**Grounding bushing for unthreaded conduit, 1/2 in**

**Who needs it and why**
- Electricians end metal conduit inside an enclosure, often on a cut end with no thread.
- They need one fitting that guards the wires from the cut edge and bonds the conduit to a ground wire.

**Must fit**
- 1/2 in rigid conduit (ANSI C80.1): outside 21.34 mm, at most 21.72; bore 16.05.
- 1/2 in IMC (ANSI C80.6): outside 20.70 mm; bore 16.76.
- At least 15 mm of bare conduit stands in the box.
- Ground wire from 14 to 4 AWG, copper or aluminium, 1.63 to 5.89 mm bare. It runs on to other fittings, so it must go in uncut.

**Use**
- The ground wire may leave towards the box's interior or to either side.
- Installed and removed with a flat screwdriver. Every fastener takes 4.0 N·m.
- It must bond through the conduit's zinc and stay put when wires are pulled.
- Dry indoor enclosures.

**Targets**
- Clear opening for wires: 13 mm or more.
- Reach into the box, from the fitting's rear face: 35 mm at most, however the ground wire is aimed.
- Mass: 55 g at most; cartons of 100 are lifted by hand.
- Fault current: 1,180 A for 4 s (UL 467). Wire connection to UL 486A-486B.
- Whatever touches the circuit wires is rated for 90 °C or more and doesn't feed a fire.

**Business**
- 100,000 a year.
- Factory cost: under $2.00.

**Maker**
- An iron-fittings foundry with its own machine shop.
- It has no furnace for annealing castings. Assembly is by hand.

The designer's answer:

**Holding a pipe that has no thread**

The conduit may measure anything from 20.70 to 21.72 mm, and its zinc has to be pierced, not just squeezed. A split ring with one clamp bolt is the obvious first idea. Over that range its gap must close by π × 1.02 = 3.2 mm, so the ring has to be thin and springy, and its smooth bore only rests on the zinc. I choose a solid collar with hard-pointed screws instead.

One screw would give two contacts, and the conduit could rock between them. Two screws, each 120° from a third point on the wall, give three. At 4 N·m a No. 10-24 screw pushes with about 4 / (0.2 × 0.00483) = 4,140 N. The two together press the conduit against the far wall with the same 4,140 N, so I put the ground connection over that wall, where the fault current has the shortest way out.

The socket is 22 mm across, 0.28 mm over the largest conduit, and 12 mm deep. A 1 mm plastic flange at its bottom leaves 11 mm for the conduit.

Each set screw has a cup point with a rim from 3.0 to 3.6 mm across, or 3.1 mm². That is about 1,300 MPa at full torque, enough to cut through zinc into mild steel. The screw is 8.7 mm long under the head. On IMC pushed to the far wall, the tip meets metal 10.0 mm from the ring's axis, and the head still stands 3 mm off its boss. The thread stops one pitch below the head, so 1.9 mm of travel remains for the bite. Backed out to 11.9 mm, the tip clears the socket and the screw stays in its hole. The lead angle is 4.7° against a friction angle of about 9°, so the thread doesn't unwind by itself.

I give these screws 10 mm heads. A slot across a 4.8 mm headless screw would load the blade about twice as hard at the same torque.

**The collar**

Between neighbouring contacts the ring carries 4,140 / (2 sin 60°) = 2,390 N of tension. The section is about 1.9 × 12 mm of barrel plus 14 mm² of end wall, about 37 mm², so 65 MPa, with bending on top. Bending governs: in a plain hoop it would be about 0.1 × 4,140 × 12 = 5,000 N·mm midway between contacts, or 690 MPa in the 1.9 mm barrel alone, and ferritic ductile iron yields near 310. Ribs, rim and end wall share it; how far must be worked out before release, and the barrel thickened if they fall short. Die-cast zinc would be cheap, but it creeps under a load that never goes away, and the grip would fade. Grey iron would crack if a screw were overdriven. Malleable iron needs an anneal that we can't do. Ductile iron of a ferritic grade is tough as cast, and it suits our foundry and the cost aim.

It is sand cast with 2° of draft from a parting at the rear, where a rim stands at 27.6 mm across. The barrel is only 1.7 to 2.1 mm thick between ribs and bosses once bored. That is too thin to pour reliably, so the bore is cast with stock. Socket, throat and front recess are bored in one chucking. Three bosses carry the threads. Only the one under the ground lug is milled, to a flat 15.4 mm from the axis. The set screws' heads never touch the other two, so those stay as cast and need no milling. Their holes get about 4.7 mm of thread. Zinc plating is enough indoors.

**Guarding the wires**

The throat gets a moulded liner in flame-retardant nylon rated for 105 °C; polyethylene would soften too near 90 °C. Its bore is 14.7 mm at the front and 14.86 at the rear, with 0.7° of draft. The wall at the neck is about 1.1 mm, which leaves room for the wires. Rigid conduit pushed 0.33 mm off centre still has its inner edge 0.26 mm outside that bore.

The liner snaps in from the socket side. Its 17.4 mm lip passes a 16.9 mm throat at 0.5 / 17.4 = 2.9% strain, then catches 0.25 mm a side behind a step. The neck is 0.06 mm oversize in the throat, which takes up the rattle that 0.25 mm of end play would allow. The conduit's end bears on the flange, and the flange on iron.

**A ground wire that can't be cut**

A closed box lug is stronger, but the wire would have to be cut and threaded through. So the lug is an open C: the wire goes in sideways over a lip and drops into a round seat. Casting it onto the collar would save a screw, but would fix its direction. It is a separate piece that swivels on the milled pad.

Mass settles its metal. The lug is about 3.5 cm³: 9 g in aluminium, 27 g in steel. Steel would take the fitting from 51 g to about 69. Tin-plated 6061-T6 also suits both copper and aluminium wire. One profile holds every curve, so it is extruded, sawn over length and faced to 10.4 mm, then drilled and tapped. That is far less cutting than a lug milled from bar.

The mouth is 6.4 mm at its narrowest, for a 5.89 mm wire. The seat is 6.5 mm wide. A 1/4-28 screw comes down through the arm, with a dome of 3.22 mm radius that nests in the seat's 3.25, so even a 1.63 mm wire can't hide beside it.

At 4 N·m this screw pushes with 4 / (0.2 × 0.00635) = 3,150 N, 8.25 mm from the middle of the lug's back. The back is 10 × 10.4 mm, so bending gives 150 MPa and tension 30, together 180 MPa as a straight beam. The inner curve and the edges of the tapped hole see more. Typical yield is 276 MPa, so I accept local yielding there.

The thickness is set by a slippery thread, on which the screw could reach an estimated 4.9 kN. The weakest 6061-T6 yields at 240 MPa, and the back then folds when F × 8.25 / (240 × 10.4 × 10² / 4) + (F / (240 × 10.4 × 10))² = 1, at 7.0 kN. A back of 8 mm would fold near 5.2, only 6% above the screw's force. The arm's root is as thick as the back. The floor under the seat is 5.5 mm, because at 4 mm it would fold first, near 4.8 kN.

**Fixing the lug without touching the conduit**

Starting the lug at the collar's front face would make it reach 15.5 + 30.4 = 45.9 mm, so its tongue lies back over the pad. The mounting screw sits 5.3 mm from the rear face. With the lug turned square across, its edge is 5.2 mm from that screw and stays inside the rear face.

V-grooves under the tongue leave crests 0.3 mm wide, which press hard on the pad, break the oxide and hold the angle. A bought external-tooth washer keeps the screw from backing off.

The pad's wall is 4.4 mm. Under the head, an 8 mm screw passes 0.8 mm of washer and 3.8 of tongue, and enters 3.4. With a No. 10-32 thread that is 3.0 / 0.794 = 3.8 turns past the chamfer, with the tip 1.0 mm short of the socket. A set screw here would come within 0.05 mm of the socket once the washer is pressed flat, so this screw is its own part, with a flat end.

All three kinds of screw are cold headed in boron steel, thread rolled, hardened and zinc plated.

**Putting it together**

1. Push the liner in from the socket side until it snaps.
2. Start both set screws, tips clear of the socket.
3. Run the wire screw into the lug.
4. Set the lug on the pad, add the washer, and drive the mounting screw.

**Check against the brief**

- Conduit: met. The socket takes 21.72 mm, and the screws reach 20.70 with 1.9 mm to spare.
- Bare length: met. The conduit enters 11 mm, leaving 4 mm behind the ring. The lug's corner needs 2.1 mm of that as it swings through 45°.
- Wire range and uncut entry: met, 6.4 mm mouth and a closing dome.
- Aim: partly met. With the lug pointing forward the wire leaves to either side; with the lug turned square across, it runs into the box. In that last position only about 4 mm is left behind the lug, so a thick wire has to end there and can't run on. For a thick wire that runs on, the lug must be clamped at 45°: the wire then slants into the box, and its rear end leaves the lug 4 + 5.3 + 20.0 × cos 45° − 5.2 × sin 45° = 20 mm from the box wall. Will the buyer accept that slant?
- Flat screwdriver: met, a 1 mm blade fits every slot.
- Dry indoor use: met, with iron and steel zinc plated and the lug tinned.
- Opening: met, 14.7 mm against 13.
- Reach: met, 31.0 mm at the worst lug angle, against 35.
- Mass: met as drawn, 51 g against 55. About 0.3 mm of extra metal over the casting's rough outside would use up the difference, so the pattern must allow for that and the first castings be weighed.
- Liner: met on temperature and flame by choice of grade.
- Fault current: to be tested. The tongue has 35 mm² between screw and back, but 6061-T6 conducts about 43% as well as copper, so that is worth 15 mm², against 21.2 for 4 AWG copper wire. By itself it would warm by about 75 K in the 4 s; the joints are the question.
- Bond through the zinc and hold under pull: to be tested.
- 4 N·m on every fastener, and the wire connection: to be tested. The ring's bending has to be worked out first. Of the rest, the lug is the weak spot, and next comes the pad's thread, which carries 4.1 kN on 3.8 turns. On a slippery thread the wire screw could reach an estimated 4.9 kN, and the weakest 6061-T6 may fold near 7.0. That thread must stay free of lubricant. But aluminium wire is often greased against oxide, so the test must include greased wire.
- Lug turning under the wire screw's 4 N·m: to be tested. I estimate that the clamped serrations hold about 5.8.
- Cost: not costed, so the $2.00 isn't shown; every piece and the hand assembly must be priced at 100,000 a year before release. Unannealed iron, two unmilled bosses, the extruded lug and the standard washer serve it.

At the bench, mounting and set screws look alike, and must be kept in separate bins. Swapped, a flat end would rest on the conduit's zinc, and the ground could fail. The mounting screw and its hole are therefore No. 10-32, which won't drive into a 10-24 hole; that takes a second tap.

design.py (build123d, millimetres) builds the pieces and their assembly, and ends with product, the parts list, where each made piece names the folder of its shop programs. Its other words: bodies: what moves as one, the first standing still; joins: how the copies of a body hold; joints: a tree, each at 0 in the pose drawn; after: joints that move first; holds_by: the pair that keeps a setting, or hand, or load; stops: copies that meet at the end of a range; order: each copy with the way it comes from, and how far; show: about six seconds of the product at work; stands: false if it is held, hung or bolted down; mounted: what a wall, door or bench holds; yearly: how many are made in a year; spec: the ratings, loads, sizes and flows of such a product; tools: tool points with their payload.

FILE: design.py
"""Threadless insulated grounding bushing for 1/2 in rigid conduit and IMC, with a lay-in lug for 14 to 4 AWG."""
from math import cos, radians, sin, tan

from build123d import *


# Threads, ASME B1.1: 10-24 for the set screws, 10-32 under the lug so that the screws can't be swapped, 1/4-28 in the lug
NO_10, QUARTER = 4.83, 6.35
SET_PITCH, MOUNT_PITCH, WIRE_PITCH = 25.4 / 24, 25.4 / 32, 25.4 / 28

# Body; its outer sizes hold at the rear face, and those of ribs and bosses at their root
BODY_L, DRAFT, FRONT_ROUND, CAST_ROUND = 15.5, 2, 0.7, 1.4
RIM_R, RIM_W, BARREL_R, ROOT_R = 13.8, 2.2, 13.1, 11
RIB_W, RIB_FLANK = 8.5, 50
BOSS_R, BOSS_W, BOSS_FLANK = 16, 11.8, 77
PAD_R, MOUNT_Z = 15.4, 5.3  # the lug's boss is milled flat; the other two stay as cast
SET_Z, SET_ANGLE = 7.1, 120
FLAT_R = BOSS_R - SET_Z * tan(radians(DRAFT))  # one diameter of thread for each set screw
HOLES = [(0, PAD_R, MOUNT_Z), (SET_ANGLE, FLAT_R, SET_Z), (-SET_ANGLE, FLAT_R, SET_Z)]
SOCKET_D, MOUTH_CHAMFER = 22, 0.4  # takes 1/2 rigid conduit (ANSI C80.1, 21.72 at most) and IMC (C80.6)
SOCKET_L, THROAT_LEAD = 12, 0.4
THROAT_D = 16.9
RECESS_D, RECESS_L = 18, 0.6

# Throat liner
LINER_BORE, LINER_DRAFT = 14.7, 0.7
NECK_D, END_PLAY = THROAT_D + 0.06, 0.25  # the lip gives 3% on its way in, and the neck then grips the throat
LIP_D, LIP_TIP_D, LIP_H, LIP_ROUND = 17.4, 16.6, 2.2, 0.4
FLANGE_D, FLANGE_T = 21.4, 1

# Lug. The rated 4 N m on the wire screw gives 3.2 kN, or 4.9 on a slippery thread: the inner skin may yield locally,
# and the frame folds at 8 kN (7.0 in the weakest 6061-T6).
LUG_L, LUG_W, LUG_H, TONGUE_T, HEEL_R = 30.4, 10.4, 23.2, 3.8, 4
BOW_Z, BACK_R = 8.8, 18.5  # the back and the arm's underside are arcs about one centre
SEAT_D, SEAT_Z, JAW_T, JAW_H = 6.5, 5.5, 2, 10.5  # takes 14 to 4 AWG, 1.63 to 5.89 across
SERRATIONS, SERRATION_X, SERRATION_PITCH, SERRATION_H = 9, 2, 1.2, 0.45
STUD_X, STUD_D = 5.2, 5.3  # clearance hole for a No. 10 stud
WIRE_X, WIRE_SINK = LUG_L - JAW_T - SEAT_D / 2, 7
WIRE_DRILL, DRILL_Z = 5.5, SEAT_Z + 1.4  # the tap drill's shoulder stops there, and it only marks the seat
THREAD_Z, TAP_Z = 15.5, 8.3  # the thread is a whole turn in the arm, and runs out on one side down the back

# Screws and washer
HEAD_D, HEAD_H, HEAD_CROWN, HEAD_ROUND, HEAD_EDGE = 10, 3, 0.8, 1, 0.4
SLOT_W, SLOT_H = 1.4, 1.6
POINT_D, CUP_D, CUP_H = 3.6, 3, 0.4
SET_L = 8.7  # 11/32 in
MOUNT_L, MOUNT_CHAMFER = 8, 0.4  # 5/16 in: it clamps the lug with the washer flat and its tip clear of the conduit
WIRE_L, WIRE_TOP_D, WIRE_SLOT_W = 18.8, 4.6, 1.1
WIRE_TIP_H = 2.7  # a dome that nests in the seat, and so closes on the smallest wire
WIRE_THREAD_TOP = WIRE_L - (QUARTER - WIRE_TOP_D) / 2
WASHER_D, WASHER_ROOT_D, WASHER_BORE, WASHER_T, WASHER_H = 10.4, 8.4, 5, 0.55, 0.8
TEETH, TOOTH_W, TOOTH_TWIST = 9, 2, 14

AXIS_H, SET_TIP_R, WIRE_TIP_Z = 15.5, 11.9, 8.3
MOUNT_SLOT_ANGLE, WIRE_SLOT_ANGLE = -16, 113


def make_casting(stock=0):
    """The body's outside as cast: z is the conduit's axis, the lug's pad faces +x, and stock lies under the rear face, z = 0."""
    outward = dict(rotation=-90, align=(Align.CENTER, Align.MIN))
    step, slope = RIM_R - BARREL_R, tan(radians(DRAFT))
    shoulder = RIM_R - RIM_W * slope
    with BuildPart() as casting:
        with BuildSketch(Plane.XY.offset(-stock)):
            with PolarLocations(ROOT_R, 3, start_angle=SET_ANGLE / 2):
                Trapezoid(RIB_W, RIM_R + step - ROOT_R, RIB_FLANK, **outward)
            Circle(RIM_R, mode=Mode.INTERSECT)
            with PolarLocations(ROOT_R, 3):
                Trapezoid(BOSS_W, BOSS_R - ROOT_R, BOSS_FLANK, **outward)
            Circle(BARREL_R)
        extrude(amount=stock + BODY_L)
        fillet(casting.edges().filter_by(Axis.Z), CAST_ROUND)
        draft(casting.faces().sort_by(Axis.Z)[1:-1], Plane.XY, DRAFT)
        fillet(casting.edges().group_by(Axis.Z)[-1], FRONT_ROUND)
        with BuildSketch(Plane.XZ) as rim:
            Polygon((0, -stock), (RIM_R + stock * slope, -stock), (shoulder, RIM_W), (shoulder - step, RIM_W + step / 2),
                    (shoulder - 2 * step, 3 * RIM_W), (0, 3 * RIM_W), align=None)
            fillet(rim.vertices().sort_by(Axis.X)[-3:-1], FRONT_ROUND)
        revolve(axis=Axis.Z)
    return casting.part


def make_body():
    socket, throat, ledge = SOCKET_D / 2, THROAT_D / 2, BODY_L - RECESS_L
    with BuildPart() as body:
        add(make_casting())
        with BuildSketch(Plane.XZ):
            Polygon((0, 0), (socket + MOUTH_CHAMFER, 0), (socket, MOUTH_CHAMFER), (socket, SOCKET_L),
                    (throat + THROAT_LEAD, SOCKET_L), (throat, SOCKET_L + THROAT_LEAD), (throat, ledge), (RECESS_D / 2, ledge),
                    (RECESS_D / 2, BODY_L), (0, BODY_L), align=None)
        revolve(axis=Axis.Z, mode=Mode.SUBTRACT)
        split(bisect_by=Plane.YZ.offset(PAD_R), keep=Keep.BOTTOM)
        with Locations(*[Rot(0, 0, angle) * Pos(r, 0, z) * Plane.YZ.location for angle, r, z in HOLES]):
            Hole(NO_10 / 2, BOSS_R / 2)
    return body.part


def make_liner():
    """In the body's coordinates. The lip snaps over the throat's ledge, and the flange stops the conduit."""
    bore, neck, lip = LINER_BORE / 2, NECK_D / 2, LIP_D / 2
    rear, barb, tip = SOCKET_L - FLANGE_T, BODY_L - RECESS_L + END_PLAY, BODY_L + LIP_H
    rear_bore, crown = bore + (tip - rear) * tan(radians(LINER_DRAFT)), BODY_L + LIP_H / 2
    with BuildPart() as liner:
        with BuildSketch(Plane.XZ) as section:
            Polygon((rear_bore, rear), (FLANGE_D / 2, rear), (FLANGE_D / 2, SOCKET_L), (neck, SOCKET_L), (neck, barb),
                    (lip, barb), (lip, crown), (LIP_TIP_D / 2, tip), (bore, tip), align=None)
            fillet(section.vertices().sort_by_distance((lip, crown))[0], LIP_H)
            for corner in ((rear_bore, rear), (neck, SOCKET_L), (LIP_TIP_D / 2, tip), (bore, tip)):
                fillet(section.vertices().sort_by_distance(corner)[0], LIP_ROUND)
        revolve(axis=Axis.Z)
    return liner.part


def make_lug_section():
    """The extrusion: x runs from the tongue's end to the jaw, y up from the serrations."""
    back, bow, seat_y = LUG_L - BACK_R, JAW_T + SEAT_D, SEAT_Z + SEAT_D / 2
    rounds = {(LUG_L, 0): HEEL_R, (LUG_L, JAW_H): 0.6, (LUG_L - JAW_T, JAW_H): 1.3, (LUG_L, BOW_Z + bow): 1.1,
              (LUG_L, LUG_H): 1.5, (back, TONGUE_T): 0.4, (0, TONGUE_T): 0.6, (0, 0): 0.4}
    with BuildSketch() as section:
        with Locations((LUG_L, BOW_Z)):
            Circle(BACK_R)
        with Locations((back, 0)):
            Rectangle(BACK_R, BOW_Z, align=Align.MIN)
        Rectangle(LUG_L, TONGUE_T, align=Align.MIN)
        Rectangle(LUG_L, LUG_H, align=Align.MIN, mode=Mode.INTERSECT)
        with BuildLine():
            RadiusArc((LUG_L - bow, BOW_Z), (LUG_L, BOW_Z + bow), bow)
            Polyline((LUG_L, BOW_Z + bow), (LUG_L, JAW_H), (LUG_L - JAW_T, JAW_H), (LUG_L - JAW_T, seat_y))
            ThreePointArc((LUG_L - JAW_T, seat_y), (WIRE_X, SEAT_Z), (LUG_L - bow, seat_y))
            Line((LUG_L - bow, seat_y), (LUG_L - bow, BOW_Z))
        make_face(mode=Mode.SUBTRACT)
        for corner, radius in rounds.items():
            fillet(section.vertices().sort_by_distance(corner)[0], radius)
        with Locations(*[(SERRATION_X + i * SERRATION_PITCH, 0) for i in range(SERRATIONS)]):
            RegularPolygon(SERRATION_H, 4, mode=Mode.SUBTRACT)
    return section.sketch


def make_lug():
    point = WIRE_DRILL / 2 / tan(radians(59))
    with BuildPart() as lug:
        with BuildSketch(Plane.XZ):
            add(make_lug_section())
        extrude(amount=LUG_W / 2, both=True)
        with Locations((STUD_X, 0, TONGUE_T)):
            Hole(STUD_D / 2, TONGUE_T)
        with Locations((WIRE_X, 0, LUG_H)):
            CounterSinkHole(QUARTER / 2, WIRE_SINK / 2, LUG_H - TAP_Z, 90)
        with BuildSketch(Plane.XZ.shift_origin((WIRE_X, 0, DRILL_Z))):
            Polygon((0, -point), (WIRE_DRILL / 2, 0), (WIRE_DRILL / 2, SEAT_D), (0, SEAT_D), align=None)
        revolve(axis=Axis((WIRE_X, 0, 0), (0, 0, 1)), mode=Mode.SUBTRACT)
    return lug.part


def make_head_section():
    """Half of a No. 10 binding head, its bearing face on y = 0."""
    with BuildSketch() as section:
        with BuildLine():
            Polyline((0, HEAD_H), (0, 0), (HEAD_D / 2, 0), (HEAD_D / 2, HEAD_H - HEAD_CROWN))
            TangentArc((0, HEAD_H), (HEAD_D / 2, HEAD_H - HEAD_CROWN), tangent=(1, 0))
        make_face()
        for corner, radius in (((HEAD_D / 2, HEAD_H), HEAD_ROUND), ((HEAD_D / 2, 0), HEAD_EDGE)):
            fillet(section.vertices().sort_by_distance(corner)[0], radius)
    return section.sketch


def make_screw(*tip):
    """A slotted No. 10 screw; tip is the half outline of its end, from the axis out to the thread."""
    with BuildPart() as screw:
        with BuildSketch(Plane.XZ):
            add(make_head_section())
            Polygon((0, 0), *tip, (NO_10 / 2, 0), align=None)
        revolve(axis=Axis.Z)
        with Locations((0, 0, HEAD_H)):
            Box(2 * HEAD_D, SLOT_W, 2 * SLOT_H, mode=Mode.SUBTRACT)
    return screw.part


def make_set_screw():
    """Its cup point bites into the conduit."""
    r, point = NO_10 / 2, POINT_D / 2
    return make_screw((0, CUP_H - SET_L), (CUP_D / 2, -SET_L), (point, -SET_L), (r, r - point - SET_L))


def make_mounting_screw():
    """Its end is flat, and threaded down to the chamfer."""
    return make_screw((0, -MOUNT_L), (POINT_D / 2, -MOUNT_L), (NO_10 / 2, MOUNT_CHAMFER - MOUNT_L))


def make_wire_screw_section():
    """Half of the headless screw, its domed tip on y = 0."""
    r, top = QUARTER / 2, WIRE_TOP_D / 2
    with BuildSketch() as section:
        with BuildLine():
            Polyline((r, WIRE_TIP_H), (r, WIRE_THREAD_TOP), (top, WIRE_L), (0, WIRE_L), (0, 0))
            TangentArc((0, 0), (r, WIRE_TIP_H), tangent=(1, 0))
        make_face()
    return section.sketch


def make_wire_screw():
    with BuildPart() as screw:
        with BuildSketch(Plane.XZ):
            add(make_wire_screw_section())
        revolve(axis=Axis.Z)
        with Locations((0, 0, WIRE_L)):
            Box(2 * QUARTER, WIRE_SLOT_W, 2 * SLOT_H, mode=Mode.SUBTRACT)
    return screw.part


def make_lock_washer():
    """As tightened: the twisted teeth have bitten into the lug and the screw's head."""
    with BuildPart() as washer:
        with Locations((0, 0, WASHER_H / 2)):
            Cylinder(WASHER_ROOT_D / 2, WASHER_T)
            with PolarLocations(WASHER_ROOT_D / 2, TEETH):
                Box(WASHER_D - WASHER_ROOT_D, TOOTH_W, WASHER_T, rotation=(TOOTH_TWIST, 0, 0))
            Cylinder(WASHER_D / 2, WASHER_H, mode=Mode.INTERSECT)
            Hole(WASHER_BORE / 2)
    return washer.part


# The conduit's axis lies along x, with the throat toward +x and the lug on top
RING = Plane((0, 0, AXIS_H), x_dir=(0, 0, 1), z_dir=(1, 0, 0)).location
LUG = Pos(MOUNT_Z - STUD_X, 0, AXIS_H + PAD_R)
STUD, WIRE = LUG * Pos(STUD_X, 0, TONGUE_T), LUG * Pos(WIRE_X, 0, WIRE_TIP_Z)
SETS = [Pos(SET_Z, 0, AXIS_H) * Rot(angle, 0, 0) * Pos(0, 0, SET_TIP_R + SET_L) for angle in (SET_ANGLE, -SET_ANGLE)]

if __name__ == "__main__":
    set_screw = make_set_screw()
    assembly = Compound(children=[
        RING * make_body(),  # Body-1
        RING * make_liner(),  # Throat liner-1
        *[place * set_screw for place in SETS],  # Set screw
        LUG * make_lug(),  # Lug-1
        WIRE * Rot(0, 0, WIRE_SLOT_ANGLE) * make_wire_screw(),  # Wire screw-1
        STUD * make_lock_washer(),  # Lock washer-1
        STUD * Pos(0, 0, WASHER_H) * Rot(0, 0, MOUNT_SLOT_ANGLE) * make_mounting_screw(),  # Mounting screw-1
    ])

UP = [0, 0, 1]
SET_AXES = [Plane(place).z_dir for place in SETS]
SET_IN = -360 * (SET_TIP_R + SET_L - FLAT_R - SET_PITCH) / SET_PITCH  # to the thread's end; a conduit stops it within 2 mm
SET_OUT = 360 * (FLAT_R - SET_TIP_R) / SET_PITCH
WIRE_DOWN = -360 * (WIRE_TIP_Z - SEAT_Z) / WIRE_PITCH
WIRE_OUT = 360 * (LUG_H - WIRE_TIP_Z) / WIRE_PITCH
MOUNT_OUT = 360 * (MOUNT_L - TONGUE_T - WASHER_H) / MOUNT_PITCH


def thread(male, d, pitch, start, end):
    return {"male": male, "d": d, "pitch": pitch, "from": start, "to": end}


def screw_joint(name, on, place, pitch, degrees):
    return {"name": name, "type": "screw", "on": on, "moves": name, "at": place.position, "axis": Plane(place).z_dir,
            "pitch": pitch, "range": degrees, "comes_out": True}


def screw_piece(folder, pitch, thread_end):
    return {"folder": folder, "material": "bolt steel 23MnB4", "finish": "zinc steel",
            "threads": [thread(True, NO_10, pitch, [0, 0, -pitch], [0, 0, thread_end])]}


product = {
    "name": "Threadless insulated grounding bushing, 1/2 in, with lay-in lug",
    "yearly": 100000,
    "pieces": {
        # ferritic 65-45-12 (ASTM A536), tough as cast; malleable iron would need an anneal at 950 C
        "Body": {"folder": "body", "material": "ductile iron", "finish": "zinc steel", "threads": [
            thread(False, NO_10, SET_PITCH if angle else MOUNT_PITCH,
                   *[[r * cos(radians(angle)), r * sin(radians(angle)), z] for r in (flat, SOCKET_D / 2)])
            for angle, flat, z in HOLES]},
        # a heat-stabilised, flame-retardant nylon rated 105 C
        "Throat liner": {"folder": "throat_liner", "material": "PA6 V0", "finish": "#857d70 plastic"},
        "Set screw": screw_piece("set_screw", SET_PITCH, (NO_10 - POINT_D) / 2 - SET_L),
        "Lug": {"folder": "lug", "material": "aluminium 6061-T6", "finish": "tin",
                "threads": [thread(False, QUARTER, WIRE_PITCH, [WIRE_X, 0, LUG_H], [WIRE_X, 0, THREAD_Z])]},
        "Wire screw": {"folder": "wire_screw", "material": "bolt steel 23MnB4", "finish": "zinc steel",
                       "threads": [thread(True, QUARTER, WIRE_PITCH, [0, 0, WIRE_TIP_H], [0, 0, WIRE_THREAD_TOP])]},
        "Lock washer": {"bought": "external tooth lock washer No. 10, ASME B18.21.1", "material": "spring steel",
                        "finish": "zinc steel", "grams": 0.3},
        "Mounting screw": screw_piece("mounting_screw", MOUNT_PITCH, MOUNT_CHAMFER - MOUNT_L),
    },
    "bodies": {"ring": ["Body-1", "Throat liner-1"], "lug": ["Lug-1", "Lock washer-1"], "mounting screw": ["Mounting screw-1"],
               "wire screw": ["Wire screw-1"], "near set screw": ["Set screw-1"], "far set screw": ["Set screw-2"]},
    "joins": [["Throat liner-1", "Body-1", "snap"]],
    "joints": [
        screw_joint("near set screw", "ring", SETS[0], SET_PITCH, [SET_IN, SET_OUT]),
        screw_joint("far set screw", "ring", SETS[1], SET_PITCH, [SET_IN, SET_OUT]),
        screw_joint("mounting screw", "ring", STUD, MOUNT_PITCH, [0, MOUNT_OUT]),
        {"name": "swivel", "type": "hinge", "on": "ring", "moves": "lug", "at": STUD.position, "axis": UP,
         "after": {"mounting screw": 180}, "holds_by": ["Lug-1", "Body-1"]},  # pressed together by the mounting screw
        screw_joint("wire screw", "lug", WIRE, WIRE_PITCH, [WIRE_DOWN, WIRE_OUT]),
    ],
    "stops": [{"joint": "wire screw", "at": WIRE_DOWN, "between": ["Wire screw-1", "Lug-1"]},
              {"joint": "mounting screw", "at": 0, "between": ["Mounting screw-1", "Lock washer-1"]}],
    "order": [
        {"put": ["Body-1"]},
        {"put": ["Throat liner-1"], "from": [-1, 0, 0], "travel": 20},
        {"put": ["Set screw-1"], "from": SET_AXES[0], "travel": 10},
        {"put": ["Set screw-2"], "from": SET_AXES[1], "travel": 10},
        {"group": "lug", "steps": [{"put": ["Lug-1"]}, {"put": ["Wire screw-1"], "from": UP, "travel": 17}]},
        {"put": ["@lug"], "from": UP, "travel": 10},
        {"put": ["Lock washer-1"], "from": UP, "travel": 20},
        {"put": ["Mounting screw-1"], "from": UP, "travel": 25},
    ],
    "show": [
        {"move": {"near set screw": -480, "far set screw": -480}, "seconds": 1.2},
        {"move": {"mounting screw": 180}, "seconds": 0.5},
        {"move": {"swivel": -90}, "seconds": 0.9},
        {"move": {"mounting screw": 0}, "seconds": 0.5},
        {"move": {"wire screw": 2880}, "seconds": 1.4},
        {"move": {"wire screw": -900}, "seconds": 1.8},
    ],
    "stands": False,
    "mounted": ["Body-1"],
    "spec": {
        "mates": [["Body-1", "1/2 rigid conduit socket", [0, 0, AXIS_H], [-1, 0, 0]], ["Lug-1", "14 to 4 AWG wire seat"]],
        "swap": {"pull": [1, 0, 0], "grip": "Body-1", "release": "set screws", "live": False, "tools": True},
        # it is earthed and carries only fault current (1.18 kA for 4 s): volts are the circuit's, amps the 4 AWG wire's
        "volts": 600, "amps": 85, "hz": 60, "ka": 1.18, "watts_lost": 0, "grams": 51,
        "loads": [{"joint": name, "newton_metres": 4}
                  for name in ("wire screw", "mounting screw", "near set screw", "far set screw")],
    },
}
